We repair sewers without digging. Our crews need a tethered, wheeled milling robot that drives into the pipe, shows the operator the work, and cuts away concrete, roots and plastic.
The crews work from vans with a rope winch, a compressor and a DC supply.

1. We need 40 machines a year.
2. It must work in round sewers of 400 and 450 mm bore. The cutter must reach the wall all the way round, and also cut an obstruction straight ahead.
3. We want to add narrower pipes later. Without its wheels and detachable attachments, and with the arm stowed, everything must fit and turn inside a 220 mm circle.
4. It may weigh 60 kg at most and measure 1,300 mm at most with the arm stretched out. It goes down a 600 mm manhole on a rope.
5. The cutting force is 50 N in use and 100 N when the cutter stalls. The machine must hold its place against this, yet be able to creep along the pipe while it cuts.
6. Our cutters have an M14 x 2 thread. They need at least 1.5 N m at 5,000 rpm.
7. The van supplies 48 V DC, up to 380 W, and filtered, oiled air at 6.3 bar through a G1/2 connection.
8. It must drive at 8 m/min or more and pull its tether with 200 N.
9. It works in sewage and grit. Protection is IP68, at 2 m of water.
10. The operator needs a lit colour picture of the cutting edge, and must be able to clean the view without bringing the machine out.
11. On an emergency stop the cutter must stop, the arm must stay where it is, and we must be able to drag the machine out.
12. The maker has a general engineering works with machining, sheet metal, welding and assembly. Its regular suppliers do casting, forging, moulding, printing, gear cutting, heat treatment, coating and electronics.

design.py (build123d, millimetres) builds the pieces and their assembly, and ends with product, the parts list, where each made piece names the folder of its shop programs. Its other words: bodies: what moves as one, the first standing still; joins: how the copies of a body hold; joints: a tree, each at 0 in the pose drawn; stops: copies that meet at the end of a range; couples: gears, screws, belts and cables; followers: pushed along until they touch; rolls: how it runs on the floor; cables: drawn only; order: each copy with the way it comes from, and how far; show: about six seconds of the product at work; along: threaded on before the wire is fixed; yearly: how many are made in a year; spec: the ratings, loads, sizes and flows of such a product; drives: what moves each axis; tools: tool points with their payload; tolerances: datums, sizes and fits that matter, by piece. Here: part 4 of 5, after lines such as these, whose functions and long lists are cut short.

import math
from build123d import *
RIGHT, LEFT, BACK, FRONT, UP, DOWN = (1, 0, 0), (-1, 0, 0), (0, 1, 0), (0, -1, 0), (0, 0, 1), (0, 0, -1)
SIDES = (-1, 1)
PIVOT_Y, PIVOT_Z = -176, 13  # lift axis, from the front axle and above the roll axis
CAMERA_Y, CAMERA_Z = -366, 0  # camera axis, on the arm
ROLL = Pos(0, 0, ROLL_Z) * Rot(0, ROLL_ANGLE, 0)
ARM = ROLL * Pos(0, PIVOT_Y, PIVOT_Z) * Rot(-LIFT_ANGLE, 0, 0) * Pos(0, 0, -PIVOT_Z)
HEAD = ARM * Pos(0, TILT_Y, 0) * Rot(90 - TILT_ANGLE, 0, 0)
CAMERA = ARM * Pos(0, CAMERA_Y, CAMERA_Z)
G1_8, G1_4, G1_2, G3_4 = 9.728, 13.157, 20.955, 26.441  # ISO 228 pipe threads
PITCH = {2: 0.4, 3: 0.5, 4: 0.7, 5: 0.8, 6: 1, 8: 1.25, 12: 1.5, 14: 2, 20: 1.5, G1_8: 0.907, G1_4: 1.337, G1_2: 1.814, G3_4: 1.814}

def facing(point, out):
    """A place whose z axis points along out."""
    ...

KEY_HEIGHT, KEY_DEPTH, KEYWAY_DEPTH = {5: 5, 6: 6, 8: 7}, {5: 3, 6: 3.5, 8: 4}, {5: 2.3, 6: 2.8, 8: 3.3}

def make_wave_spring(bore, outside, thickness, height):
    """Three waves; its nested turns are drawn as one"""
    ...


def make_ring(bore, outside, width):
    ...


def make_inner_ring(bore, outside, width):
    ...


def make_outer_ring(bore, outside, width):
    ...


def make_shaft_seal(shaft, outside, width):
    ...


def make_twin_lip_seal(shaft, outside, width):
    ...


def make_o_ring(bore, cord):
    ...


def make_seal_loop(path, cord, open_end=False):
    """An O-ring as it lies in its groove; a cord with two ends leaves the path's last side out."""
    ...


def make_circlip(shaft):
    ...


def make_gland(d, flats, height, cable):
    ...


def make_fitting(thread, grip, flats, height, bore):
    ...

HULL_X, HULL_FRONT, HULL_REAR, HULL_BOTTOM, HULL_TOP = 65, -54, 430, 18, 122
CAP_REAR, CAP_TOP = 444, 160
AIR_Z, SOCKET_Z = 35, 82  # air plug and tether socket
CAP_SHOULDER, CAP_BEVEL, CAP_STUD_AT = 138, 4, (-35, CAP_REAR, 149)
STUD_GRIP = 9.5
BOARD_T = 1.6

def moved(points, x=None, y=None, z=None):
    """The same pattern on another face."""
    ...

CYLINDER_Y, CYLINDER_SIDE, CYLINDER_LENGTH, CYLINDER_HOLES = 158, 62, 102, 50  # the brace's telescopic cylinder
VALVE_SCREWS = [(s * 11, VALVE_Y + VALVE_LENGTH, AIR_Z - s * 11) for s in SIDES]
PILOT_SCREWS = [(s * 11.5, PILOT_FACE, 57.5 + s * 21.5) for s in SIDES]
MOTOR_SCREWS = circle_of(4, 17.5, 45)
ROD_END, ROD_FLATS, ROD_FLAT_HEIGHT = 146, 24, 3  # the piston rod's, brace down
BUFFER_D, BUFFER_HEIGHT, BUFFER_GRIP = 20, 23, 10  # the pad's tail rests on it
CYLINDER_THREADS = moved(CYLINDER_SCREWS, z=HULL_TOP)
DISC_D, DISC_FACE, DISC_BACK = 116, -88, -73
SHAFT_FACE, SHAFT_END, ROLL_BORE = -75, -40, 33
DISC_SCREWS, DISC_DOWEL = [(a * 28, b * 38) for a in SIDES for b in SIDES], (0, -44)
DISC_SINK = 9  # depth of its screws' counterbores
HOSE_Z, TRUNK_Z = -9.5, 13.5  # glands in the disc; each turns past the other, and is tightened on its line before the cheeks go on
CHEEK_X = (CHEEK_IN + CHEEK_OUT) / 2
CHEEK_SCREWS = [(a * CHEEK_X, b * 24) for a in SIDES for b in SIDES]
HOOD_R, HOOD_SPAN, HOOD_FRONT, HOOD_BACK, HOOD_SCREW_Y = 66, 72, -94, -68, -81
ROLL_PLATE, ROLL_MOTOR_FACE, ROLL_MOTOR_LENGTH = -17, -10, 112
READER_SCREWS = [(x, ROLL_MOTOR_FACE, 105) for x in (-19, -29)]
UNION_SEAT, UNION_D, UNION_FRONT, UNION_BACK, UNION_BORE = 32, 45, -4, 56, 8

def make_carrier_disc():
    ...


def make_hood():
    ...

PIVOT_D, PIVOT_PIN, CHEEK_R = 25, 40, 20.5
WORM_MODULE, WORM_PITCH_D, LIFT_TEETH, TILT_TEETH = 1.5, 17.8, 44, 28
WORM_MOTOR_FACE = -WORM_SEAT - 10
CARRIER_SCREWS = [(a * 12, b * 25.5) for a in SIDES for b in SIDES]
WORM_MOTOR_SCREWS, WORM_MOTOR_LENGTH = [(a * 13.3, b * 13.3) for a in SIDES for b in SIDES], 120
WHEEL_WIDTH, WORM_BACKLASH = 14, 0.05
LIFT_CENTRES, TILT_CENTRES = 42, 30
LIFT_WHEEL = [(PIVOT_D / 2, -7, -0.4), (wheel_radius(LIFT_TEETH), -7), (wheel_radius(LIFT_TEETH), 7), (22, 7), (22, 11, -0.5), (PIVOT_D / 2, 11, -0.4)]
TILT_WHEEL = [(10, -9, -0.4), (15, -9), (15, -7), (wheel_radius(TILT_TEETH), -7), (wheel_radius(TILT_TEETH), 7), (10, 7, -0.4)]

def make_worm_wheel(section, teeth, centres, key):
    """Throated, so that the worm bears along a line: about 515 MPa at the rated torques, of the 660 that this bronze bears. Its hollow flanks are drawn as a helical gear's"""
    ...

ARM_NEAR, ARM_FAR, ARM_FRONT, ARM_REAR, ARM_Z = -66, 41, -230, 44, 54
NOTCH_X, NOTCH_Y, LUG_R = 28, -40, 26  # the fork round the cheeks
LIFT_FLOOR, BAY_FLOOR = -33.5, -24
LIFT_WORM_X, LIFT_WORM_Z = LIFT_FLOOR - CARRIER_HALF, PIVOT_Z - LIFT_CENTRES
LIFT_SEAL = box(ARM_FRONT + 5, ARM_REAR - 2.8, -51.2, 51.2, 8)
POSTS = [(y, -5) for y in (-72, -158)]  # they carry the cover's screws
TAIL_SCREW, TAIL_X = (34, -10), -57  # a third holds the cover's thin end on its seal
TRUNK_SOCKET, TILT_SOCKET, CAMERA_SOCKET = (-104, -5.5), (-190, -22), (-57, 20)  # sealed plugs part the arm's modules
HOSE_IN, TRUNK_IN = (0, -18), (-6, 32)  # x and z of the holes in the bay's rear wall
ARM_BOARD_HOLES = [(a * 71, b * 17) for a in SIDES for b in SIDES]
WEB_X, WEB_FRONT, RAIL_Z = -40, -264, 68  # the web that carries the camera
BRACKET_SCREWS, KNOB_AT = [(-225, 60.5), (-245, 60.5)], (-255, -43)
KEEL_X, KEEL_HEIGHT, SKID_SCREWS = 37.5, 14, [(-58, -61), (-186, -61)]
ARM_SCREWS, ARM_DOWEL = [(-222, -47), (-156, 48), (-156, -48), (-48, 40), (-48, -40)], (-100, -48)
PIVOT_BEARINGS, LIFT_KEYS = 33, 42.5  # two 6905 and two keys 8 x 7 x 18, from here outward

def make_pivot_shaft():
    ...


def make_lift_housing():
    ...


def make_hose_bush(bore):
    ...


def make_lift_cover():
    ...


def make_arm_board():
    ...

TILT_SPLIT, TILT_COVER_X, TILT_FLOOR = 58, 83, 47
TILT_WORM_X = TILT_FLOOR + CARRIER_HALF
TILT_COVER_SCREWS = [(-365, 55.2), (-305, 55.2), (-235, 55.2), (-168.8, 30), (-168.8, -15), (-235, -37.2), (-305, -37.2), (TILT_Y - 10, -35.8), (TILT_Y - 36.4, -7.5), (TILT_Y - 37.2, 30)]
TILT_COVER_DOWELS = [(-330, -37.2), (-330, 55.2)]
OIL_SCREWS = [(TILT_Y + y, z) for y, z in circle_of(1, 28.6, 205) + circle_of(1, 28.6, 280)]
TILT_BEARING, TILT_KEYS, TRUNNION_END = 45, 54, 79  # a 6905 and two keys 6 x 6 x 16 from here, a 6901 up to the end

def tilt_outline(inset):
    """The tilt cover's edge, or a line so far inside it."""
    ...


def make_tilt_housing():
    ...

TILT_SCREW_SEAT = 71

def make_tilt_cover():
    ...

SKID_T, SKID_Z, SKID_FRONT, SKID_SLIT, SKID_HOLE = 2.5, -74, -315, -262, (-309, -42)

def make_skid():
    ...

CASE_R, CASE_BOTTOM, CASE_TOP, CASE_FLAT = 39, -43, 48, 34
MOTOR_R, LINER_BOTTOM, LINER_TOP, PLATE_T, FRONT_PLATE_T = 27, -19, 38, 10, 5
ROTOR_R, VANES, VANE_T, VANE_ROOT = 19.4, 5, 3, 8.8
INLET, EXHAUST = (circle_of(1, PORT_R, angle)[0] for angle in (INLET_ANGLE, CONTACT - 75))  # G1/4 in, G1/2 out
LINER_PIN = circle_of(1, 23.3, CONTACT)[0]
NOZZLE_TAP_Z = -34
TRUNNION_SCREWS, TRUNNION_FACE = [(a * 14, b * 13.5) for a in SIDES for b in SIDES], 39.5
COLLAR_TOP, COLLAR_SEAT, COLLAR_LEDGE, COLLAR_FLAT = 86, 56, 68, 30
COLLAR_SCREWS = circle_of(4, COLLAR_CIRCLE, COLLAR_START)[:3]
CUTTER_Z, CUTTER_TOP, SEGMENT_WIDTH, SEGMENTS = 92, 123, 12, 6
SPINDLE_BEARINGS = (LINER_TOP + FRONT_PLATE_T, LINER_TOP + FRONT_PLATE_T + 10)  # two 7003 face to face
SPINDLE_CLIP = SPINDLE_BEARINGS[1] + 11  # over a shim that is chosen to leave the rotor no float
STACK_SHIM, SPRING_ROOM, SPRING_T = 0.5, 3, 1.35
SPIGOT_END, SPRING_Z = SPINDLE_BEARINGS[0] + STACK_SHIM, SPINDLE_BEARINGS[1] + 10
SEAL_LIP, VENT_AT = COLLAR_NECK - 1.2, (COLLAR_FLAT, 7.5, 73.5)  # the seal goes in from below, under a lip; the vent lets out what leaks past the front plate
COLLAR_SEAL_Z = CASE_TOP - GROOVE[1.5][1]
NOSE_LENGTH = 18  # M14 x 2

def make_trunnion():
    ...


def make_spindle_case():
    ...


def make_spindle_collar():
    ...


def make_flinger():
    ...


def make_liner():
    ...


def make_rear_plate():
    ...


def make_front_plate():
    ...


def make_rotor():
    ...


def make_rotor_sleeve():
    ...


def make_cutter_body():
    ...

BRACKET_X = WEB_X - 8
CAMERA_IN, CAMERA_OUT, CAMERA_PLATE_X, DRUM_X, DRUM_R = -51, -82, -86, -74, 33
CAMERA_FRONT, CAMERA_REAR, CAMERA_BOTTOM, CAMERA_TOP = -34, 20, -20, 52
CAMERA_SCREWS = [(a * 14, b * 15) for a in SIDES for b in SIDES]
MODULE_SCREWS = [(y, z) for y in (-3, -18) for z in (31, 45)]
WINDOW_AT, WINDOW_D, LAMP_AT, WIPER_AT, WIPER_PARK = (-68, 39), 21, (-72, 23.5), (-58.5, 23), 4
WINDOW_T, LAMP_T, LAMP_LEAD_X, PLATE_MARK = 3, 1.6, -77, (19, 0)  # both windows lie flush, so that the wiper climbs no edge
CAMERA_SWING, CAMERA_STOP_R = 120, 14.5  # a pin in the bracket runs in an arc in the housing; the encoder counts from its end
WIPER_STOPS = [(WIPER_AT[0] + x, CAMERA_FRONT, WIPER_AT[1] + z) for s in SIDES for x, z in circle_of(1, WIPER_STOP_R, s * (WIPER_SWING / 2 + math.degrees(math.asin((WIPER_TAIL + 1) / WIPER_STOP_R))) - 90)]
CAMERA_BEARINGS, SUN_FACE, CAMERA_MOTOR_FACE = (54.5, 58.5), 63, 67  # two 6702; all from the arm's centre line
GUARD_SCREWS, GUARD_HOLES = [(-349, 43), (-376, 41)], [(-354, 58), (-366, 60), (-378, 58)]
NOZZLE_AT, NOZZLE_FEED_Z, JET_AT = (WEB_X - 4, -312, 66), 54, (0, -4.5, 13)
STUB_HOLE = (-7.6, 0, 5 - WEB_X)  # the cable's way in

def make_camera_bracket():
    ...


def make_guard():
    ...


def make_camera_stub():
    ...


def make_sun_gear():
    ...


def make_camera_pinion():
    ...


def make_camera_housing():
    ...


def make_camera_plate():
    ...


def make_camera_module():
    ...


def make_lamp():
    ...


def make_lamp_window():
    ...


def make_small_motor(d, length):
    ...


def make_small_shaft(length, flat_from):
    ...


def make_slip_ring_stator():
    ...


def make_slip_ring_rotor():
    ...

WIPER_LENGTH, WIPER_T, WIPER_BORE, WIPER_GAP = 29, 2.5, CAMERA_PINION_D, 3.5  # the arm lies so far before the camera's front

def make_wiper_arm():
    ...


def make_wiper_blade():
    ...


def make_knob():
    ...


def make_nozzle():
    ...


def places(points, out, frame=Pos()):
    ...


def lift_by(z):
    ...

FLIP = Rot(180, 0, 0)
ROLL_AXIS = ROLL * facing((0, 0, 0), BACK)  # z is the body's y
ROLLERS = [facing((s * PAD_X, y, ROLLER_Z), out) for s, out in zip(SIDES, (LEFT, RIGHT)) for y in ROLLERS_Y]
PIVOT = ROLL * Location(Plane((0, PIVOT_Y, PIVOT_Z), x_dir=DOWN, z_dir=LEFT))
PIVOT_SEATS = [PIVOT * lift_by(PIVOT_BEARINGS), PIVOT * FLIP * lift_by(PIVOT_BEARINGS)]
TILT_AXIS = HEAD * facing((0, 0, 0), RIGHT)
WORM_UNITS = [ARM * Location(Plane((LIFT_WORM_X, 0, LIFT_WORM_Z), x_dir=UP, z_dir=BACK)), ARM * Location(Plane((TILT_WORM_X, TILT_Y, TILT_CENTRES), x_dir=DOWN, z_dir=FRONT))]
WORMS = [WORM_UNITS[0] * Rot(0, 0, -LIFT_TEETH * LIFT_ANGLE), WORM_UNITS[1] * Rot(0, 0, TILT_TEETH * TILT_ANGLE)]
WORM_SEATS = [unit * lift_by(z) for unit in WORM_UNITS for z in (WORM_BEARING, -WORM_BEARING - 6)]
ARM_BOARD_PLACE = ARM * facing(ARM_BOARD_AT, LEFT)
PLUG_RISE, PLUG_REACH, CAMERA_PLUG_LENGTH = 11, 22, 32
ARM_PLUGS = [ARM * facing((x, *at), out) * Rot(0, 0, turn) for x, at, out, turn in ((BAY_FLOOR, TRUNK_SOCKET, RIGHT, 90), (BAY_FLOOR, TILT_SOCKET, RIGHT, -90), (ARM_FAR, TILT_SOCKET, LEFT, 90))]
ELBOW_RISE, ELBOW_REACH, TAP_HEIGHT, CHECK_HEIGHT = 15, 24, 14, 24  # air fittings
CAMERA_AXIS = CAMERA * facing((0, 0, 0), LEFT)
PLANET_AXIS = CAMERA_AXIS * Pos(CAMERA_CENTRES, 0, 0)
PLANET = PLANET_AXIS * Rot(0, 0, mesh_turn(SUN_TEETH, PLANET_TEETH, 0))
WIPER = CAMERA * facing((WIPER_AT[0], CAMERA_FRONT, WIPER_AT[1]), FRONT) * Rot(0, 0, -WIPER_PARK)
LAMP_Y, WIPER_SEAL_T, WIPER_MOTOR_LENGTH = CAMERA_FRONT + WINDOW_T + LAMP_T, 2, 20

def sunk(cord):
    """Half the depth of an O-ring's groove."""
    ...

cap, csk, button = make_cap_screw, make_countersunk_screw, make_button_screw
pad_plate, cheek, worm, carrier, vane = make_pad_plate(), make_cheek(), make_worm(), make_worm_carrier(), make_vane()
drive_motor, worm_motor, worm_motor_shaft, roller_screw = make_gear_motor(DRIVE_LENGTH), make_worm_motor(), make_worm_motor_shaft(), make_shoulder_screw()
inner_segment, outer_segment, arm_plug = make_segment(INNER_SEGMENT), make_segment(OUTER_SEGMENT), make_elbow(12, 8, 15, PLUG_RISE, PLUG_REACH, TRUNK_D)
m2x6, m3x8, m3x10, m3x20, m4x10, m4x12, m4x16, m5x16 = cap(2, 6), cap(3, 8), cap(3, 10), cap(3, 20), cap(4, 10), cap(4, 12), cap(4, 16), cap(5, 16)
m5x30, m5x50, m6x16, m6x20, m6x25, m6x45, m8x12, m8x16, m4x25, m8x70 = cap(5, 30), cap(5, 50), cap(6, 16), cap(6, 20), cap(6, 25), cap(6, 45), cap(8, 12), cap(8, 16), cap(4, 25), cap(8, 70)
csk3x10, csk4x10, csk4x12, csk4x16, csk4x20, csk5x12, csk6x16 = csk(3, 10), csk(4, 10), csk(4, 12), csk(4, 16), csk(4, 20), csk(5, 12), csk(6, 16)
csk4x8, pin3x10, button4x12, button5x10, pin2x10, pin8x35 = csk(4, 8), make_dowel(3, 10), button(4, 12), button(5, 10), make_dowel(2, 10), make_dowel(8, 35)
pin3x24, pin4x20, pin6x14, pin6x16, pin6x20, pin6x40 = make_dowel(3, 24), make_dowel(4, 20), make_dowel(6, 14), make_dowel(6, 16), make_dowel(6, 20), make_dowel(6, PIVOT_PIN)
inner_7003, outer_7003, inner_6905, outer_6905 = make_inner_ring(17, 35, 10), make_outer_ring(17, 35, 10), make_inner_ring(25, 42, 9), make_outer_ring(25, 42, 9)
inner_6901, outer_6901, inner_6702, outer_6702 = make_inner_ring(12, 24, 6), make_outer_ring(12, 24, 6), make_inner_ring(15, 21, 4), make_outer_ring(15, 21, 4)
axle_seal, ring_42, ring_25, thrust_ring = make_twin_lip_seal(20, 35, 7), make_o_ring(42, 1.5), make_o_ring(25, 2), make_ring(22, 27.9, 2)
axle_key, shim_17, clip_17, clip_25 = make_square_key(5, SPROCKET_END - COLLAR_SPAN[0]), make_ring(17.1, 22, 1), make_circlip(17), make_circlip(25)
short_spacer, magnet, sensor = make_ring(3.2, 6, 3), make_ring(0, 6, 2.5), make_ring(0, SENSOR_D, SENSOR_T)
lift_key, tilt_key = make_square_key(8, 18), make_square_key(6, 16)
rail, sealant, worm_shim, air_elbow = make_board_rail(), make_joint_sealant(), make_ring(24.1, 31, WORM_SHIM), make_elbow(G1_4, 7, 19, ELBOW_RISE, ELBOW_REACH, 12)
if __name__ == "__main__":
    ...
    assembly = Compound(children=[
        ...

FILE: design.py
        *[p * m3x10 for p in places(moved(READER_SCREWS, y=ROLL_MOTOR_FACE + 4), BACK)],  # Roll reader screw
        ROLL_AXIS * make_carrier_disc(),  # Carrier disc-1
        ROLL_AXIS * lift_by(SHAFT_FACE + sunk(2)) * make_o_ring(41, 2),  # Disc seal-1
        ROLL_AXIS * Pos(*DISC_DOWEL, SHAFT_FACE - 6.5) * pin6x14,  # Disc dowel-1
        *[ROLL_AXIS * facing((x, y, DISC_FACE + DISC_SINK), DOWN) * m8x12 for x, y in DISC_SCREWS],  # Disc screw
        ROLL * make_hood(),  # Hood-1
        ROLL * Pos(0, HOOD_SCREW_Y, HOOD_R - 0.5) * csk6x16,  # Hood screw-1
        *[ROLL * Pos(s * CHEEK_X, 0, 0) * cheek for s in SIDES],  # Cheek
        *[ROLL_AXIS * Pos(x, y, SHAFT_FACE - 6.5) * m6x20 for x, y in CHEEK_SCREWS],  # Cheek screw
        *[ROLL_AXIS * Pos(s * CHEEK_X, 0, DISC_FACE - 8.5) * pin6x16 for s in SIDES],  # Cheek dowel
        ROLL * facing((0, DISC_FACE, HOSE_Z), FRONT) * make_gland(20, 24, 26, 12.2),  # Hose gland-1
        ROLL * facing((0, DISC_FACE, TRUNK_Z), FRONT) * make_gland(12, 15, 22, 6),  # Cable gland-1
        *[p * arm_plug for p in ARM_PLUGS],  # Arm plug
        ARM * facing((CAMERA_SOCKET[0], ARM_FRONT, CAMERA_SOCKET[1]), FRONT) * make_fitting(12, 8, 15, CAMERA_PLUG_LENGTH, 3),  # Camera plug-1
        PIVOT * make_pivot_shaft(),  # Pivot shaft-1
        *[ROLL * Pos(s * CHEEK_X, PIVOT_Y, PIVOT_Z - PIVOT_PIN / 2) * pin6x40 for s in SIDES],  # Pivot pin
        *[p * inner_6905 for p in (*PIVOT_SEATS, TILT_AXIS * lift_by(TILT_BEARING))],  # Pivot bearing inner ring
        *[p * outer_6905 for p in (*PIVOT_SEATS, TILT_AXIS * lift_by(TILT_BEARING))],  # Pivot bearing outer ring
        *[p * lift_by(-1.75) * ring_25 for p in (*PIVOT_SEATS, TILT_AXIS * lift_by(TILT_BEARING))],  # Pivot seal
        PIVOT * lift_by(PIVOT_BEARINGS + 9) * make_ring(25.1, 30, 0.5),  # Pivot shim-1
        *[PIVOT * Rot(0, 0, turn) * Pos(PIVOT_D / 2 - KEY_DEPTH[8], 0, LIFT_KEYS) * lift_key for turn in (0, 180)],  # Lift key

        PIVOT * lift_by(-LIFT_WORM_X) * make_worm_wheel(LIFT_WHEEL, LIFT_TEETH, LIFT_CENTRES, 8),  # Lift wheel-1
        *[PIVOT * lift_by(z) * clip_25 for z in (60.5, -43.2)],  # Pivot circlip
        *[p * magnet for p in (PIVOT * lift_by(62), TILT_AXIS * lift_by(TRUNNION_END - 2.5))],  # Sensor magnet
        *[p * sensor for p in (PIVOT * lift_by(-ARM_NEAR), TILT_AXIS * lift_by(TRUNNION_END + 0.8))],  # Angle sensor
        ARM * make_lift_housing(),  # Lift housing-1
        ARM * make_lift_cover(),  # Lift cover-1
        ARM * facing((ARM_NEAR + sunk(1.5), 0, 0), RIGHT) * make_seal_loop(LIFT_SEAL, 1.5),  # Lift cover seal-1
        *[ARM * facing((BAY_FLOOR, y, z), RIGHT) * m5x50 for y, z in POSTS],  # Lift cover screw
        ARM * facing((-NOTCH_X, *TAIL_SCREW), RIGHT) * csk(4, 35),  # Tail screw-1
        ARM * facing((HOSE_IN[0], NOTCH_Y, HOSE_IN[1]), BACK) * make_hose_bush(18),  # Hose bush-1
        ARM * facing((TRUNK_IN[0], NOTCH_Y, TRUNK_IN[1]), BACK) * make_hose_bush(12),  # Trunk bush-1
        *[u * carrier for u in WORM_UNITS],  # Worm carrier
        *[w * worm for w in WORMS],  # Worm
        *[p * inner_6901 for p in WORM_SEATS],  # Worm bearing inner ring
        *[p * outer_6901 for p in WORM_SEATS],  # Worm bearing outer ring
        *[u * lift_by(WORM_MOTOR_FACE) * worm_shim for u in WORM_UNITS],  # Worm shim
        *[u * worm_motor for u in WORM_UNITS],  # Worm motor
        *[w * worm_motor_shaft for w in WORMS],  # Worm motor shaft
        *[u * facing((x, y, WORM_MOTOR_FACE - 4), DOWN) * m3x10 for u in WORM_UNITS for x, y in WORM_MOTOR_SCREWS],  # Worm motor screw
        *[u * facing((x, y, z), out) * csk4x12 for u, y, out in zip(WORM_UNITS, (-NOTCH_X - LIFT_WORM_X, ARM_FAR - TILT_WORM_X), (BACK, FRONT)) for x, z in CARRIER_SCREWS],  # Worm carrier screw
        ARM_BOARD_PLACE * make_arm_board(),  # Arm board-1
        *[ARM_BOARD_PLACE * Pos(u, v, -3) * short_spacer for u, v in ARM_BOARD_HOLES],  # Arm board spacer
        *[ARM_BOARD_PLACE * Pos(u, v, BOARD_T) * m3x10 for u, v in ARM_BOARD_HOLES],  # Arm board screw
        ARM * make_tilt_housing(),  # Tilt housing-1
        PIVOT * lift_by(sunk(1.5) - ARM_FAR) * ring_42,  # Tilt housing seal-1
        ARM * facing((ARM_FAR - 7.5, *ARM_DOWEL), RIGHT) * pin6x16,  # Tilt housing dowel-1
        *[ARM * facing((TILT_SPLIT - 7, y, z), RIGHT) * m6x25 for y, z in ARM_SCREWS],  # Tilt housing screw
        *[ARM * facing((ARM_FAR, y, z), LEFT) * csk4x8 for y, z in OIL_SCREWS],  # Grease screw
        *[ARM * facing((TILT_SPLIT - 5.5, y, z), RIGHT) * pin3x10 for y, z in TILT_COVER_DOWELS],  # Tilt cover dowel
        ARM * make_tilt_cover(),  # Tilt cover-1
        ARM * facing((TILT_SPLIT - sunk(1.5), 0, 0), RIGHT) * make_seal_loop(tilt_outline(6.8), 1.5),  # Tilt cover seal-1
        *[ARM * facing((TILT_SCREW_SEAT, y, z), RIGHT) * m3x20 for y, z in TILT_COVER_SCREWS],  # Tilt cover screw
        TILT_AXIS * make_trunnion(),  # Trunnion-1
        *[TILT_AXIS * Pos(x, y, TRUNNION_FACE) * csk5x12 for x, y in TRUNNION_SCREWS],  # Trunnion screw
        *[TILT_AXIS * Rot(0, 0, turn) * Pos(10 - KEY_DEPTH[6], 0, TILT_KEYS) * tilt_key for turn in (0, 180)],  # Tilt key
        TILT_AXIS * lift_by(TILT_WORM_X) * make_worm_wheel(TILT_WHEEL, TILT_TEETH, TILT_CENTRES, 6),  # Tilt wheel-1
        TILT_AXIS * lift_by(TILT_WORM_X + WHEEL_WIDTH / 2) * make_circlip(20),  # Tilt circlip-1
        TILT_AXIS * lift_by(TRUNNION_END - 6) * inner_6901,  # Trunnion bearing inner ring-1
        TILT_AXIS * lift_by(TRUNNION_END - 6) * outer_6901,  # Trunnion bearing outer ring-1
        ARM * make_skid(),  # Skid-1
        *[ARM * facing((s * (KEEL_X + SKID_T), y, z), out) * button5x10 for s, out in zip(SIDES, (LEFT, RIGHT)) for y, z in SKID_SCREWS],  # Skid screw
        HEAD * make_spindle_case(),  # Spindle case-1
        HEAD * make_spindle_collar(),  # Spindle collar-1
        HEAD * lift_by(COLLAR_SEAL_Z + sunk(1.5)) * make_o_ring(54, 1.5),  # Collar seal-1
        *[HEAD * Pos(x, y, COLLAR_SEAT) * m5x16 for x, y in COLLAR_SCREWS],  # Collar screw
        HEAD * make_liner(),  # Liner-1
        HEAD * make_rear_plate(),  # Rear plate-1
        HEAD * make_front_plate(),  # Front plate-1
        HEAD * lift_by(SPINDLE_BEARINGS[0]) * make_ring(48, 53.8, STACK_SHIM),  # Stack shim-1
        HEAD * lift_by(SPRING_Z) * make_wave_spring(28, 34.6, SPRING_T, SPRING_ROOM + 0.2),  # Preload spring-1
        HEAD * Pos(*LINER_PIN, LINER_BOTTOM - PLATE_T - 6) * pin3x24,  # Liner pin-1
        HEAD * make_rotor(),  # Rotor-1
        HEAD * make_rotor_sleeve(),  # Rotor sleeve-1
        *[HEAD * Rot(0, 0, 360 * k / VANES) * vane for k in range(VANES)],  # Vane
        HEAD * lift_by(LINER_BOTTOM - PLATE_T) * make_inner_ring(10, 22, 6),  # Rotor bearing inner ring-1
        HEAD * lift_by(LINER_BOTTOM - PLATE_T) * make_outer_ring(10, 22, 6),  # Rotor bearing outer ring-1
        *[HEAD * lift_by(z) * inner_7003 for z in SPINDLE_BEARINGS],  # Spindle bearing inner ring
        *[HEAD * lift_by(z) * outer_7003 for z in SPINDLE_BEARINGS],  # Spindle bearing outer ring
        HEAD * lift_by(SPINDLE_CLIP - 1) * shim_17,  # Spindle shim-1
        HEAD * lift_by(SPINDLE_CLIP) * clip_17,  # Spindle circlip-1
        HEAD * facing(VENT_AT, RIGHT) * make_fitting(6, 4.5, 9, 8, 4),  # Collar vent-1
        HEAD * lift_by(SEAL_LIP) * FLIP * make_twin_lip_seal(17, 30, 7),  # Spindle seal-1
        HEAD * make_flinger(),  # Flinger-1
        HEAD * Pos(*INLET, CASE_BOTTOM) * Rot(0, 180, 0) * air_elbow,  # Spindle elbow-1
        HEAD * facing((*EXHAUST, CASE_BOTTOM), DOWN) * make_fitting(G1_2, 7, 24, 24, 15),  # Exhaust valve-1
        HEAD * facing((0, CASE_R - 1, NOZZLE_TAP_Z), BACK) * make_fitting(6, 4.5, 10, TAP_HEIGHT, 2.5),  # Nozzle fitting-1
        ARM * facing((WEB_X, NOZZLE_AT[1], NOZZLE_FEED_Z), RIGHT) * make_fitting(5, 3.5, 8, CHECK_HEIGHT, 2.5),  # Nozzle check valve-1
        HEAD * make_cutter_body(),  # Cutter body-1
        *[HEAD * Rot(0, 0, 360 * k / SEGMENTS) * inner_segment for k in range(SEGMENTS)],  # Crown segment
        *[HEAD * Rot(0, 0, 360 * (k + 0.5) / SEGMENTS) * outer_segment for k in range(SEGMENTS)],  # Rim segment
        ARM * make_camera_bracket(),  # Camera bracket-1
        *[ARM * facing((BRACKET_X, y, z), LEFT) * m5x16 for y, z in BRACKET_SCREWS],  # Camera bracket screw
        ARM * facing((BRACKET_X, *KNOB_AT), LEFT) * make_knob(),  # Knob-1
        ARM * make_guard(),  # Guard-1
        *[ARM * facing((BRACKET_X - 2, y, z), LEFT) * csk3x10 for y, z in GUARD_SCREWS],  # Guard screw
        ARM * Pos(*NOZZLE_AT) * make_nozzle(),  # Nozzle-1
        ARM * facing((CAMERA_IN - 2.5, CAMERA_Y, CAMERA_Z - CAMERA_STOP_R), RIGHT) * pin3x10,  # Camera stop pin-1
        CAMERA_AXIS * make_camera_stub(),  # Camera stub-1
        CAMERA_AXIS * facing((-4.5, 0, STUB_HOLE[2]), LEFT) * make_ring(3.1, 4.4, 8),  # Stub sleeve-1
        CAMERA_AXIS * make_sun_gear(),  # Sun gear-1
        CAMERA_AXIS * make_slip_ring_stator(),  # Slip ring stator-1
        CAMERA_AXIS * make_slip_ring_rotor(),  # Slip ring rotor-1
        *[CAMERA_AXIS * lift_by(z) * inner_6702 for z in CAMERA_BEARINGS],  # Camera bearing inner ring
        *[CAMERA_AXIS * lift_by(z) * outer_6702 for z in CAMERA_BEARINGS],  # Camera bearing outer ring
        CAMERA_AXIS * lift_by(CAMERA_BEARINGS[0] - 1.5) * make_o_ring(15, 1.5),  # Camera seal-1
        CAMERA * make_camera_housing(),  # Camera housing-1
        CAMERA * make_camera_plate(),  # Camera plate-1
        *[CAMERA * facing((CAMERA_PLATE_X, y, z), LEFT) * csk3x10 for y, z in CAMERA_SCREWS],  # Camera plate screw
        CAMERA * make_camera_module(),  # Camera module-1
        *[CAMERA * facing((CAMERA_PLATE_X + 2.5, y, z), LEFT) * m2x6 for y, z in MODULE_SCREWS],  # Camera module screw
        CAMERA * facing((WINDOW_AT[0], CAMERA_FRONT + WINDOW_T, WINDOW_AT[1]), FRONT) * make_ring(0, WINDOW_D, WINDOW_T),  # Camera window-1
        CAMERA * facing((LAMP_AT[0], CAMERA_FRONT + WINDOW_T, LAMP_AT[1]), FRONT) * make_lamp_window(),  # Lamp window-1
        CAMERA * facing((LAMP_AT[0], LAMP_Y, LAMP_AT[1]), FRONT) * make_lamp(),  # Lamp-1
        PLANET_AXIS * lift_by(CAMERA_MOTOR_FACE) * FLIP * make_small_motor(22, 14.5),  # Camera motor-1
        PLANET * lift_by(CAMERA_MOTOR_FACE) * FLIP * make_small_shaft(4.4, 0.4),  # Camera motor shaft-1
        PLANET * make_camera_pinion(),  # Camera pinion-1
        WIPER * lift_by(-WIPER_SEAL_T) * make_small_motor(7.95, WIPER_MOTOR_LENGTH),  # Wiper motor-1
        WIPER * lift_by(-WIPER_SEAL_T) * make_small_shaft(8.5, WIPER_SEAL_T + WIPER_GAP),  # Wiper motor shaft-1
        WIPER * FLIP * make_shaft_seal(3, 8, WIPER_SEAL_T),  # Wiper seal-1
        *[p * lift_by(-4) * pin2x10 for p in places(WIPER_STOPS, FRONT, CAMERA)],  # Wiper stop pin
        WIPER * make_wiper_arm(),  # Wiper arm-1
        WIPER * make_wiper_blade(),  # Wiper blade-1
    ])


# ---------------------------------------------------------------- product
def spot(frame, *point):
    return [round(v, 3) for v in (frame * Pos(*point)).position]


def way(frame, direction=UP):
    return [round(v, 6) for v in (frame * Pos(*direction)).position - frame.position]


def some(name, first, last=None):
    """The copies of a piece from first to last; with one number, all of so many."""
    return [f"{name}-{k}" for k in (range(1, first + 1) if last is None else range(first, last + 1))]


def one(*names, k=1):
    return [f"{name}-{k}" for name in names]


def rings(name, k=1):
    return one(f"{name} outer ring", f"{name} inner ring", k=k)


def made(name, material, finish, **more):
    return {name: {"folder": name.lower().replace(" ", "_"), "material": material, "finish": finish, **more}}


def bought(names, sold_as, material=None, finish=None, grams=None, **more):
    """Names parted by commas are the pieces of one unit, or the uses of one standard part."""
    names = names.split(", ")
    weights = grams if isinstance(grams, tuple) else [grams] * len(names)
    return {name: {key: value for key, value in dict(bought=sold_as, material=material, finish=finish, grams=weight, **(more if k == 0 else {})).items() if value is not None}
            for k, (name, weight) in enumerate(zip(names, weights))}


def screws(names, size):
    return bought(names, size, finish=BRIGHT)


def sealing_screws(names, standard, d, length, grams):
    """For holes that lead past a seal. The O-ring in the groove under the head is not drawn"""
    return bought(names, f"sealing screw {standard} M{d} x {length}, A4, nitrile ring under the head", "stainless steel 316", BRIGHT, grams, threads=stub_thread(d, length))


def bearing(name, sold_as, grams=None):
    return bought(f"{name} outer ring, {name} inner ring", sold_as, grams and "bearing steel 100Cr6", grams=grams)


def threads(points, out, d, depth, male=False):
    return [{"male": male, "d": d, "pitch": PITCH[d], "from": list(p), "to": [a - depth * b for a, b in zip(p, out)]} for p in points]


def stub_thread(d, length):
    return threads([(0, 0, 0)], UP, d, length, True)


ALUMINIUM, HARD_ALUMINIUM, STAINLESS, FREE_STAINLESS = "aluminium 6061-T6", "aluminium 7075-T6", "stainless steel 304", "stainless steel 303"
CASE_STEEL, ALLOY_STEEL, BRONZE, BRASS = "case-hardening steel 16MnCr5", "alloy steel 42CrMo4", "phosphor bronze", "brass C360"
BLUE, NAVY, DARK, BRIGHT, RUBBER = "#0d5aa7 anodised aluminium", "#1b2f66 anodised aluminium", "#45434d anodised aluminium", "stainless steel", "black rubber"
MOTOR_THREADS = threads([(x, y, 0) for x, y in MOTOR_SCREWS], UP, 4, 10)

PIECES = [
    made("Hull", STAINLESS, BRIGHT),
    made("Belly cover", STAINLESS, BRIGHT), made("Lid", STAINLESS, BRIGHT),
    made("Rear cap", STAINLESS, BRIGHT, threads=threads([(0, CAP_REAR, AIR_Z)], BACK, G1_2, CAP_REAR - HULL_REAR) + threads([CAP_STUD_AT], BACK, 6, CAP_REAR - HULL_REAR)),
    made("Front cover", ALUMINIUM, DARK), made("Front flange", ALUMINIUM, BLUE),
    made("Lifting stud", FREE_STAINLESS, BRIGHT, threads=threads([(0, 0, -2)], UP, 6, STUD_GRIP - 2, True)),
    made("Body board", "FR4", "green plastic"), made("Arm board", "FR4", "green plastic"), made("Board rail", ALUMINIUM, "aluminium"), made("Chain guide", "wear steel 450 HB", "steel"),
    made("Axle", FREE_STAINLESS, BRIGHT), made("Axle housing", FREE_STAINLESS, BRIGHT), made("Axle collar", ALUMINIUM, "aluminium"), made("Wheel spacer", ALUMINIUM, BLUE),
    made("Rim", ALUMINIUM, "aluminium"), made("Tyre", "rubber NBR", "#2c2c2e rubber"), made("Drive bracket", HARD_ALUMINIUM, "aluminium"),
    made("Pad beam", ALUMINIUM, DARK), made("Pad plate", ALUMINIUM, DARK), made("Front pad plate", ALUMINIUM, DARK),
    made("Roller", FREE_STAINLESS, BRIGHT), made("Rocker", BRONZE, BRONZE), made("Roll shaft", FREE_STAINLESS, BRIGHT), made("Roll gear", CASE_STEEL, "steel"), made("Roll pinion", CASE_STEEL, "steel"),
    made("Bearing retainer", STAINLESS, BRIGHT), made("Roll bracket", HARD_ALUMINIUM, "aluminium"), made("Pinion bridge", HARD_ALUMINIUM, "aluminium"),
    made("Carrier disc", HARD_ALUMINIUM, BLUE), made("Hood", ALUMINIUM, "aluminium"),
    made("Cheek", HARD_ALUMINIUM, DARK), made("Pivot shaft", FREE_STAINLESS, BRIGHT), made("Worm", CASE_STEEL, "steel"),
    made("Worm carrier", HARD_ALUMINIUM, "aluminium"), made("Lift housing", ALUMINIUM, NAVY, threads=threads([(WEB_X, *KNOB_AT)], LEFT, 6, 10)), made("Lift cover", ALUMINIUM, DARK),
    made("Tilt housing", ALUMINIUM, DARK), made("Tilt cover", ALUMINIUM, BLUE), made("Trunnion", FREE_STAINLESS, BRIGHT), made("Skid", STAINLESS, BRIGHT),
    made("Spindle case", ALUMINIUM, NAVY), made("Spindle collar", FREE_STAINLESS, BRIGHT), made("Liner", ALLOY_STEEL, "steel"), made("Rear plate", BRONZE, BRONZE), made("Front plate", BRONZE, BRONZE),
    made("Rotor", "stainless steel 420", BRIGHT, threads=threads([(0, 0, CUTTER_Z + 4)], DOWN, 14, NOSE_LENGTH - 4, True)), made("Rotor sleeve", FREE_STAINLESS, BRIGHT), made("Vane", "phenolic laminate", "brown plastic"),
    made("Flinger", FREE_STAINLESS, BRIGHT), made("Cutter body", ALLOY_STEEL, "#38383b blackened steel", threads=threads([(0, 0, CUTTER_Z)], DOWN, 14, NOSE_LENGTH + 3)),
    made("Camera bracket", ALUMINIUM, DARK, threads=threads([NOZZLE_AT], UP, 5, 8.3)), made("Guard", STAINLESS, BRIGHT), made("Knob", FREE_STAINLESS, BRIGHT, threads=threads([(0, 0, -2)], UP, 6, 15, True)),
    made("Nozzle", FREE_STAINLESS, BRIGHT, threads=threads([(0, 0, -1.6)], UP, 5, 5.4, True)), made("Camera stub", FREE_STAINLESS, BRIGHT), made("Sun gear", BRASS, "brass"), made("Camera pinion", BRASS, "brass"),
    made("Camera housing", ALUMINIUM, DARK), made("Camera plate", ALUMINIUM, DARK), made("Wiper arm", STAINLESS, BRIGHT),

    # Screws and dowels are stainless; every screw is set with medium-strength thread locker
    screws("Retainer screw, Roll reader screw, Worm motor screw, Arm board screw", "ISO4762 M3x10"),
    screws("Body board screw", "ISO4762 M3x8"), screws("Tilt cover screw", "ISO4762 M3x20"), screws("Front cover screw", "ISO4762 M4x10"), screws("Pad plate screw", "ISO4762 M4x12"),
    screws("Collar screw, Camera bracket screw", "ISO4762 M5x16"), screws("Roll gear screw", "ISO4762 M5x30"), screws("Rear cap screw", "ISO4762 M6x16"),
    screws("Cheek screw", "ISO4762 M6x20"), screws("Tilt housing screw", "ISO4762 M6x25"), screws("Roll bracket screw", "ISO4762 M6x45"), screws("Disc screw", "ISO4762 M8x12"),
    screws("Flange screw", "ISO4762 M8x16"), screws("Push screw", "ISO4762 M8x20"), screws("Wheel bolt", "ISO4762 M8x70"),
    screws("Camera plate screw, Guard screw", "ISO10642 M3x10"), screws("Axle housing screw", "ISO10642 M4x10"),
    screws("Lid screw, Drive bracket screw, Board rail screw, Roll motor screw", "ISO10642 M4x16"), screws("Drive motor screw, Valve screw", "ISO10642 M4x20"), screws("Trunnion screw", "ISO10642 M5x12"),
    screws("Hood screw", "ISO10642 M6x16"), screws("Belly screw", "ISO7380 M4x12"), screws("Skid screw", "ISO7380 M5x10"), screws("Brace valve screw", "ISO4762 M4x25"),
    screws("Union screw", "ISO4026 M4x12"), screws("Guide nut", "ISO4032 M6"), screws("Guide washer", "ISO7089 M6"),
    bought("Roller screw", "shoulder screw ISO 7379 8 x 10, M6, A2", STAINLESS, BRIGHT, 12, threads=stub_thread(6, 11)),
    *[sealing_screws(*entry) for entry in (
        ("Camera module screw", "ISO 4762", 2, 6, 0.25), ("Lift cover screw", "ISO 4762", 5, 50, 8.5), ("Grease screw", "ISO 10642", 4, 8, 1),
        ("Worm carrier screw", "ISO 10642", 4, 12, 1.3), ("Tail screw", "ISO 10642", 4, 35, 3.3), ("Cylinder screw", "ISO 10642", 6, 16, 4),
        ("Cover tie screw", "ISO 4762", 4, 16, 2.3), ("Side plug", "ISO 10642", 6, 10, 3.2), ("Guide screw", "ISO 10642", 6, 30, 7))],
    bought("Wiper stop pin", "ISO2338 2x10"), bought("Tilt cover dowel, Camera stop pin", "ISO2338 3x10"), bought("Liner pin", "ISO2338 3x24"), bought("Roll bracket dowel, Roll gear dowel, Union pin", "ISO2338 4x20"), bought("Disc dowel", "ISO2338 6x14"),
    bought("Hub pin, Cheek dowel, Tilt housing dowel", "ISO2338 6x16"), bought("Drive pin", "ISO2338 6x20"), bought("Pivot pin", "ISO2338 6x40"), bought("Rocker pin", "ISO2338 8x35"),
    bought("Axle key", "parallel key DIN 6885 B 5 x 5 x 22", "steel C45", "steel", 4.3), bought("Tilt key", "parallel key DIN 6885 B 6 x 6 x 16", "steel C45", "steel", 4.5),
    bought("Lift key", "parallel key DIN 6885 B 8 x 7 x 18", "steel C45", "steel", 7.9),
    bought("Lift wheel", "throated worm wheel, module 1.5, 44 teeth, for a one-start worm of 17.8, bore 25, two keyways 8", "aluminium bronze", BRONZE, 340),
    bought("Tilt wheel", "throated worm wheel, module 1.5, 28 teeth, for a one-start worm of 17.8, bore 20, two keyways 6", "aluminium bronze", BRONZE, 120),
    *[bought(name, f"shaft circlip DIN 471 {size}", "spring steel", "blackened steel", grams, flexible=True)
      for name, size, grams in (("Axle circlip", "17 x 1, groove 16.2 x 1.1", 0.8), ("Spindle circlip", "17 x 1, groove 16.2 x 1.1", 0.8), ("Tilt circlip", "20 x 1.2, groove 19 x 1.3", 1.3), ("Pivot circlip", "25 x 1.2, groove 23.9 x 1.3", 1.9))],
    *[bought(name, "shim ring 17 x 22 x 1, in steps of 0.02", "steel", "steel", 1.2) for name in ("Axle shim", "Spindle shim")],
    bought("Worm shim", "shim ring 24 x 31 x 0.5, in steps of 0.02", "steel", "steel", 1.2), bought("Stack shim", "shim ring 48 x 54 x 0.5, in steps of 0.01", "steel", "steel", 1.8),
    bought("Preload spring", "nested wave spring washer for a 35 bore, 34.6 x 28, three turns of 0.45, free height 4.8, 270 N at 3", "spring steel", "steel", 3.4, flexible=True),
    bought("Pivot shim", "shim ring 25 x 30 x 0.5", "steel", "steel", 0.8), bought("Bevel thrust ring", "support ring DIN 988 22 x 28 x 2", "steel", "steel", 3.6),
    bought("Guide spacer", "steel spacer 6.4 x 12 x 4", "steel", "steel", 2.5), bought("Arm board spacer", "aluminium spacer 3.2 x 6 x 3", "aluminium", "aluminium", 0.2),
    bearing("Axle bearing", "angular contact ball bearing 7003A, 30 degrees, 17 x 35 x 10", (26, 14)), bearing("Bevel bearing", "BEARING 6902"),
    bearing("Trunnion bearing", "BEARING 6901"), bearing("Rotor bearing", "BEARING 6900"),
    bearing("Pivot bearing", "deep groove ball bearing 6905-2RS, 25 x 42 x 9", (27, 15)), bearing("Worm bearing", "angular contact ball bearing 7901A5, 25 degrees, 12 x 24 x 6", (7, 4)),
    bearing("Spindle bearing", "angular contact ball bearing 7003, ground for pairing, 17 x 35 x 10", (26, 14)), bearing("Camera bearing", "thin section ball bearing 6702-2RS, 15 x 21 x 4", (2.2, 1.4)),
    bearing("Pinion bearing", "deep groove ball bearing 6802-2RS, 15 x 24 x 5", (4.5, 2.5)), bearing("Roll bearing", "crossed roller bearing 50 x 80 x 13, split outer ring, 20.9 kN", (170, 100)),
    bought("Roller bush", "flanged plastic plain bush 8 x 10 x 9.5", "acetal (POM)", "grey plastic", 0.5),
    bought("Hose bush", "flanged nylon bush 18 x 20 x 17", "pa6", "grey plastic", 1.4), bought("Trunk bush", "flanged nylon bush 12 x 14 x 17", "pa6", "grey plastic", 1),
    bought("Joint sealant", "elastic polyurethane sealant", "TPU", RUBBER, 0.02), bought("Stub sleeve", "silicone cable grommet sleeve 3 x 4.5 x 8", "silicone", RUBBER, 0.1),
    bought("Pad buffer", "rubber buffer 20 x 23, M6 stud, nbr", "rubber NBR", RUBBER, 14, threads=stub_thread(6, BUFFER_GRIP)),
    *[bought(name, f"rotary shaft seal {size}, nbr", "rubber NBR", RUBBER, grams) for name, size, grams in (  # the twin lips are packed with grease, and run on ground lands
        ("Axle seal", "20 x 35 x 7, type DC, twin lip", 10), ("Roll seal", "60 x 80 x 8, type DC, twin lip", 35), ("Wiper seal", "3 x 8 x 2", 0.1))],
    bought("Spindle seal", "rotary shaft seal 17 x 30 x 7, type DC, twin lip, fkm", "rubber FKM", RUBBER, 8),  # its lips run at up to 9.7 m/s
    bought("Axle housing seal, Tilt housing seal", "ORING 42x1.5"), bought("Pivot seal", "ORING 25x2"), bought("Cylinder seal", "ORING 56x2"),
    bought("Disc seal", "ORING 41x2"), bought("Collar seal", "ORING 54x1.5"), bought("Camera seal", "ORING 15x1.5"),
    *[bought(name, f"nitrile O-ring {size}", "rubber NBR", RUBBER, grams) for name, size, grams in (
        ("Belly seal", "360 x 2", 4.5), ("Lid seal", "235 x 2", 3), ("Flange seal", "126 x 2", 1.6), ("Cap seal", "102 x 2", 1.3), ("Lift cover seal", "228 x 1.5", 1.6),
        ("Tilt cover seal", "182 x 1.5", 1.3), ("Cover seal", "cord 2 mm, 413 long", 1.6))],
    bought("Cable gland", "GLAND M12"), bought("Hose gland", "brass cable gland M20 x 1.5, 10 to 14 mm, IP68", "brass", "nickel", 38, threads=stub_thread(20, 8)),
    bought("Arm plug", "panel socket M12 x 1.5 with angled screw-on plug for cable of 4 to 6 mm, Y-coded to IEC 61076-2-113, 4 ways of 6 A and 4 of 0.5 A, 50 V, IP68", "brass", "nickel", 34, threads=stub_thread(12, 8)),
    bought("Camera plug", "panel socket M12 x 1.5 with straight screw-on plug, 12 ways, 1.5 A, IP68", "brass", "black plastic", 30, threads=stub_thread(12, 8)),
    bought("Sprocket", "sprocket 05B-1, 17 teeth, bore 17, keyway 5", "steel C45", "steel", 55), bought("Chain", "roller chain 05B-1, simplex, 114 pitches", "steel", "grey steel", 165),
    bought("Bevel gear", "case-hardened bevel gear, module 2, 30 teeth, bore 17, keyway 5", CASE_STEEL, "steel", 125),
    bought("Bevel pinion", "case-hardened bevel gear, module 2, 15 teeth, hub 15 f7, D bore 10 with flat", CASE_STEEL, "steel", 42),
    bought("Drive motor, Drive motor shaft", "planetary gear motor 42 mm, 48 V, 90 W, 156:1, 44 rpm, 10.5 N m, encoder", "steel", "grey steel", (830, 20), threads=MOTOR_THREADS),
    bought("Roll motor, Roll motor shaft", "planetary gear motor 42 mm, 48 V, 60 W, 546:1, 8.3 rpm, 15.3 N m, encoder and spring brake", "steel", "grey steel", (800, 20), threads=MOTOR_THREADS),
    bought("Worm motor, Worm motor shaft", "planetary gear motor 32 mm, 48 V, 60 W, 123:1, 58 rpm, 7 N m, encoder, square flange", "steel", "grey steel", (520, 8)),
    bought("Camera motor, Camera motor shaft", "flat gear motor 22 mm, 12 V, 0.5 W, 15 rpm, 0.16 N m, encoder", "steel", "grey steel", (24, 0.5)),
    bought("Wiper motor, Wiper motor shaft", "planetary gear motor 8 mm, 12 V, 0.3 W, 15 rpm, 0.05 N m", "steel", "grey steel", (6, 0.5)),
    bought("Brace cylinder, Brace outer tube, Brace inner tube, Brace piston", "double-acting telescopic air cylinder, non-rotating, three stages, bores 50, 40 and 32, stroke 210, 10 bar", "aluminium", "aluminium",
           (620, 190, 150, 230), threads=threads(CYLINDER_THREADS, UP, 6, 12) + threads(PILOT_SCREWS, FRONT, 4, 6.5)),
    *[bought(name, "compact banjo elbow G1/4 for 12 mm tube, 10 bar", "brass", "nickel", 38, threads=stub_thread(G1_4, 7)) for name in ("Spindle elbow", "Union elbow")],
    bought("Union stator, Union rotor", "rotary air union with slip ring, 45 mm, one passage of 8, G1/4 to 12 mm push-in, 10 bar, 6 ways, 48 V, 5 A", "aluminium", "aluminium", (120, 170),
           threads=threads([(0, 0, UNION_BACK)], UP, G1_4, 10)),
    bought("Nozzle fitting", "push-in fitting M6, 4 mm tube, 10 bar", "brass", "nickel", 6, threads=stub_thread(6, 4.5)),
    bought("Collar vent", "non-return vent valve M6, opens at 0.1 bar", STAINLESS, BRIGHT, 3.5, threads=stub_thread(6, 4.5)),
    bought("Nozzle check valve", "push-in non-return fitting M5, 4 mm tube, 10 bar", "brass", "nickel", 5, threads=stub_thread(5, 3.5)),  # it keeps water out of the vane motor
    bought("Exhaust valve", "non-return exhaust valve with silencer, G1/2, bore 15", "brass", "nickel", 62, threads=stub_thread(G1_2, 7)),
    bought("Relief valve", "pressure relief valve G3/4, bore 20, opens at 0.7 bar", "brass", "nickel", 110, threads=stub_thread(G3_4, 12)),
    bought("Fill valve", "tank filling valve G1/8, 8V1 stem with sealing cap", "brass", "nickel", 17, threads=stub_thread(G1_8, 6)),
    bought("Brace exhaust valve", "non-return exhaust valve G1/8", "brass", "nickel", 15, threads=stub_thread(G1_8, 6)),
    bought("Brace exhaust fitting", "push-in fitting G1/8, 4 mm tube, 10 bar", "brass", "nickel", 12, threads=stub_thread(G1_8, 6)),
    bought("Air plug", "bulkhead coupling plug G1/2, 12 mm push-in, 10 bar", STAINLESS, BRIGHT, 88, threads=stub_thread(G1_2, 14)),
    bought("Tether socket", "underwater DC power and data socket M20, 8 ways, 48 V, 10 A", STAINLESS, BRIGHT, 75, threads=stub_thread(20, 14)),
    bought("Tow eye", "eye bolt DIN 580 M8, A2", STAINLESS, BRIGHT, 52, threads=stub_thread(8, 13)),
    bought("Spindle valve", "coaxial solenoid valve 2/2, bore 10, closed at rest, 12 V 6 W, 12 mm push-in", "aluminium", "aluminium", 260, threads=threads(VALVE_SCREWS, BACK, 4, 10)),
    bought("Brace valve", "flange-mounted solenoid valve 5/2, spring return, throttled common exhaust, 12 V 1 W, 4 mm push-in", "aluminium", "aluminium", 105),
    bought("Roll code ring", "magnetic code ring 56 x 71 x 2, absolute", "steel", "blackened steel", 20),
    bought("Roll reader", "absolute magnetic ring reader, multi-turn with Wiegand counter, SSI, 3.3 V", "pa6", "black plastic", 5),  # it counts turns without power, so the roll's angle is known over all of its range
    bought("Sensor magnet", "neodymium disc magnet 6 x 2.5, magnetised across its diameter", "neodymium", "chrome", 0.5),
    bought("Angle sensor", "potted on-axis magnetic angle sensor 18 x 3, 3.3 V, analogue", "pa6", "black plastic", 2),

    bought("Slip ring stator, Slip ring rotor", "capsule slip ring 10 mm, 12 ways, 1 A", "pa6", "black plastic", (3, 1)),
    bought("Camera module", "colour camera module 720 x 576, lens of 130 degrees across, balanced video output, 12 V 1 W", "aluminium", "aluminium", 20, threads=threads([(CAMERA_OUT, y, z) for y, z in MODULE_SCREWS], LEFT, 2, 6)),
    bought("Camera window", "sapphire window 21 x 3", "glass", "clear", 4), bought("Lamp window", "quartz glass window 15 x 5 x 3", "glass", "clear", 0.5),
    bought("Lamp", "white LED strip module 15 x 5, 12 V 3 W, 360 lm", "aluminium", "white plastic", 0.3), bought("Wiper blade", "wiper rubber profile, 20 long", "rubber EPDM", RUBBER, 0.1),
    bought("Crown segment", "diamond segment 25 x 12 x 6, curved", "sintered steel", "#38383b blackened steel", 13),
    bought("Rim segment", "diamond segment 23 x 12 x 7, curved", "sintered steel", "#38383b blackened steel", 15),
]
pieces = {name: entry for group in PIECES for name, entry in group.items()}
pieces["Brace piston"]["threads"] = threads([(0, CYLINDER_Y, ROD_END)], UP, 8, 18)

WHEEL_NAMES = ("front left wheel", "front right wheel", "rear left wheel", "rear right wheel")
SIDE_NAMES, WORM_NAMES = ("left motor", "right motor"), ("lift worm", "tilt worm")
ROLLER_NAMES = [f"roller {k}" for k in range(1, len(ROLLERS) + 1)]
BRACE_NAMES, BRACE_PARTS = ("brace", "brace middle", "brace top"), one("Brace cylinder", "Brace outer tube", "Brace inner tube", "Brace piston")

bodies = {
    "body": ["Hull-1"],
    **{name: [*one("Axle", "Axle key", "Axle shim", "Sprocket", "Axle circlip", "Wheel spacer", "Rim", "Tyre", "Wheel bolt", k=k), f"Axle collar-{k}" if k < 3 else f"Bevel gear-{k - 2}",
              *[copy for pair in ("Axle bearing inner ring", "Hub pin", "Drive pin") for copy in some(pair, 2 * k - 1, 2 * k)]] for k, name in enumerate(WHEEL_NAMES, 1)},
    **{name: one("Drive motor shaft", "Bevel pinion", "Bevel bearing inner ring", k=k) for k, name in enumerate(SIDE_NAMES, 1)},
    "brace": ["Brace outer tube-1"], "brace middle": ["Brace inner tube-1"], "brace top": one("Brace piston", "Rocker", "Push screw"),
    "pad": [*one("Pad beam", "Front pad plate", "Pad buffer"), *some("Pad plate", 2), *some("Pad plate screw", 12), *some("Rocker pin", 2), *some("Roller screw", 10)],
    **{name: one("Roller", "Roller bush", k=k) for k, name in enumerate(ROLLER_NAMES, 1)},
    "roll motor": [*one("Roll motor shaft", "Roll pinion"), *some("Pinion bearing inner ring", 2)],
    "roll": [*one("Roll shaft", "Roll bearing inner ring", "Roll gear", "Union rotor", "Union screw", "Roll code ring", "Carrier disc", "Disc seal", "Disc dowel", "Hood", "Hood screw", "Hose gland", "Cable gland", "Pivot shaft", "Pivot shim",
                  "Lift wheel", "Sensor magnet"), *some("Roll gear screw", 6), *some("Disc screw", 4), *some("Cheek screw", 4),
             *[copy for pair in ("Roll gear dowel", "Cheek", "Cheek dowel", "Pivot pin", "Pivot bearing inner ring", "Pivot circlip", "Lift key") for copy in some(pair, 2)]],
    "arm": [*one("Lift housing", "Lift cover", "Lift cover seal", "Arm board", "Tilt housing", "Tilt housing seal", "Tilt housing dowel", "Tilt cover", "Tilt cover seal", "Trunnion bearing outer ring", "Skid",
                 "Camera bracket", "Knob", "Guard", "Nozzle", "Camera stub", "Sun gear", "Slip ring stator", "Stub sleeve", "Trunk bush", "Tail screw", "Nozzle check valve", "Hose bush", "Camera plug", "Camera stop pin"),
            *[copy for name, count in (("Pivot bearing outer ring", 3), ("Pivot seal", 3), ("Angle sensor", 2), ("Lift cover screw", len(POSTS)), ("Arm plug", 3), ("Worm carrier", 2), ("Worm bearing outer ring", 4), ("Worm motor", 2),
                                       ("Worm shim", 2), ("Worm motor screw", 8), ("Worm carrier screw", 8), ("Arm board spacer", 4), ("Arm board screw", 4), ("Tilt housing screw", len(ARM_SCREWS)),
                                       ("Tilt cover screw", len(TILT_COVER_SCREWS)), ("Grease screw", 2), ("Tilt cover dowel", 2), ("Skid screw", 4), ("Camera bracket screw", 2), ("Guard screw", 2), ("Camera bearing inner ring", 2))
              for copy in some(name, count)]],
    **{name: [*one("Worm", "Worm motor shaft", k=k), *some("Worm bearing inner ring", 2 * k - 1, 2 * k)] for k, name in enumerate(WORM_NAMES, 1)},
    "head": [*one("Trunnion", "Collar vent", "Tilt wheel", "Tilt circlip", "Trunnion bearing inner ring", "Spindle case", "Spindle collar", "Collar seal", "Liner", "Rear plate", "Front plate", "Liner pin",
                  "Stack shim", "Preload spring", "Rotor bearing outer ring", "Spindle seal", "Spindle elbow", "Exhaust valve", "Nozzle fitting"), "Pivot bearing inner ring-3", "Sensor magnet-2", *some("Trunnion screw", 4),
             *some("Collar screw", 3), *some("Spindle bearing outer ring", 2), *some("Tilt key", 2)],
    "spindle": [*one("Rotor", "Rotor sleeve", "Rotor bearing inner ring", "Spindle shim", "Spindle circlip", "Flinger", "Cutter body"), *some("Spindle bearing inner ring", 2), *some("Crown segment", SEGMENTS), *some("Rim segment", SEGMENTS),
                *some("Vane", VANES)],  # each vane slides 6 out and back in its slot on every turn, and is drawn at rest
    "camera": [*one("Camera housing", "Camera plate", "Camera module", "Camera window", "Lamp window", "Lamp", "Camera motor", "Wiper motor", "Camera seal", "Wiper seal", "Slip ring rotor"), *some("Wiper stop pin", 2),
               *some("Camera bearing outer ring", 2), *some("Camera plate screw", 4), *some("Camera module screw", 4)],
    "camera motor": one("Camera motor shaft", "Camera pinion"),
    "wiper": one("Wiper motor shaft", "Wiper arm", "Wiper blade"),
}


def joined(how, name, host, count=1, each=1):
    """Joins copies of a piece to copies of their host, so many to each."""
    return [[f"{name}-{k + 1}", f"{host}-{k // each + 1}", how] for k in range(count)]


joins = [
    # Journals, and the seats of seals and plastic bushes, are drawn at nominal size: the interference lies in the bought part's own tolerance
    *joined("press", "Axle bearing outer ring", "Axle housing", 8, 2), *joined("press", "Pivot bearing outer ring", "Lift housing", 2, 2), ["Pivot bearing outer ring-3", "Tilt housing-1", "press"],
    ["Pinion bearing outer ring-1", "Roll bracket-1", "press"], ["Pinion bearing outer ring-2", "Pinion bridge-1", "press"], *joined("press", "Trunnion bearing outer ring", "Tilt cover"),
    *joined("press", "Camera bearing outer ring", "Camera housing", 2, 2), *joined("press", "Worm bearing inner ring", "Worm", 4, 2),
    *joined("press", "Rotor bearing inner ring", "Rotor"), *joined("press", "Spindle bearing inner ring", "Rotor", 2, 2), *joined("press", "Camera bearing inner ring", "Camera stub", 2, 2),
    *joined("press", "Axle seal", "Axle housing", 4), *joined("press", "Roll seal", "Front flange"), *joined("press", "Spindle seal", "Spindle collar"), *joined("press", "Roller bush", "Roller", 10),
    *joined("press", "Bevel bearing outer ring", "Drive bracket", 2, 2), *joined("press", "Wiper seal", "Camera housing"),
    # dowels
    *joined("press", "Drive pin", "Wheel spacer", 8, 2), *joined("press", "Hub pin", "Wheel spacer", 8, 2), *joined("press", "Roll gear dowel", "Roll shaft", 2, 2), *joined("press", "Disc dowel", "Roll shaft"),
    *joined("press", "Roll bracket dowel", "Front flange", 2, 2), *joined("press", "Cheek dowel", "Carrier disc", 2, 2), *joined("press", "Pivot pin", "Cheek", 2),
    *joined("press", "Tilt housing dowel", "Lift housing"), *joined("press", "Tilt cover dowel", "Tilt housing", 2, 2), *joined("press", "Liner pin", "Rear plate"), *joined("press", "Union pin", "Roll bracket"),
    *joined("press", "Rocker pin", "Pad beam", 2, 2), *joined("press", "Camera stop pin", "Camera bracket"), *joined("press", "Wiper stop pin", "Camera housing", 2, 2),
    # made pieces
    *joined("press", "Camera stub", "Camera bracket"), *joined("press", "Sun gear", "Camera stub"), *joined("press", "Flinger", "Rotor"),
    *joined("overmould", "Tyre", "Rim", 4),
    # circlips: opened with pliers and let into their grooves
    *joined("snap", "Axle circlip", "Axle", 4), *joined("snap", "Pivot circlip", "Pivot shaft", 2, 2), *joined("snap", "Tilt circlip", "Trunnion"), *joined("snap", "Spindle circlip", "Rotor"),
    # epoxy, which also seals the camera; under the lamp, a kind that conducts heat
    *joined("glue", "Roll code ring", "Roll gear"), ["Sensor magnet-1", "Pivot shaft-1", "glue"], ["Sensor magnet-2", "Trunnion-1", "glue"], ["Angle sensor-1", "Lift cover-1", "glue"],
    ["Angle sensor-2", "Tilt cover-1", "glue"], *joined("glue", "Hose bush", "Lift housing"), *joined("glue", "Trunk bush", "Lift housing"), *joined("glue", "Stub sleeve", "Camera stub"),
    *joined("glue", "Slip ring stator", "Camera stub"), *[[copy, "Camera housing-1", "glue"] for copy in one("Camera window", "Lamp window", "Camera motor", "Wiper motor")],
    *joined("glue", "Lamp", "Camera housing"), *joined("glue", "Wiper blade", "Wiper arm"),
    *joined("glue", "Roll pinion", "Roll motor shaft"), *joined("glue", "Bevel pinion", "Drive motor shaft", 2), *joined("glue", "Camera pinion", "Camera motor shaft"),
    *joined("glue", "Wiper arm", "Wiper motor shaft"),  # on these four, retaining compound takes up the play; the D carries the torque
    *joined("glue", "Bevel pinion", "Bevel bearing inner ring", 2),  # the same retaining compound keeps the ring from creeping on the hub
    *joined("glue", "Camera plate", "Camera housing"),  # flange sealant, which parts again; the screws hold the plate
    *[[dab, copy, "glue"] for dab in some("Joint sealant", 2) for copy in one("Hull", "Front cover", "Cover seal", "Flange seal")],
    *joined("solder", "Crown segment", "Cutter body", SEGMENTS, SEGMENTS), *joined("solder", "Rim segment", "Cutter body", SEGMENTS, SEGMENTS),  # silver-brazed by torch
]


def hinge(name, on, frame, moves=None, axis=None, **more):
    return {"name": name, "type": "hinge", "on": on, "moves": moves or name, "at": spot(frame, 0, 0, 0), "axis": axis or way(frame), **more}
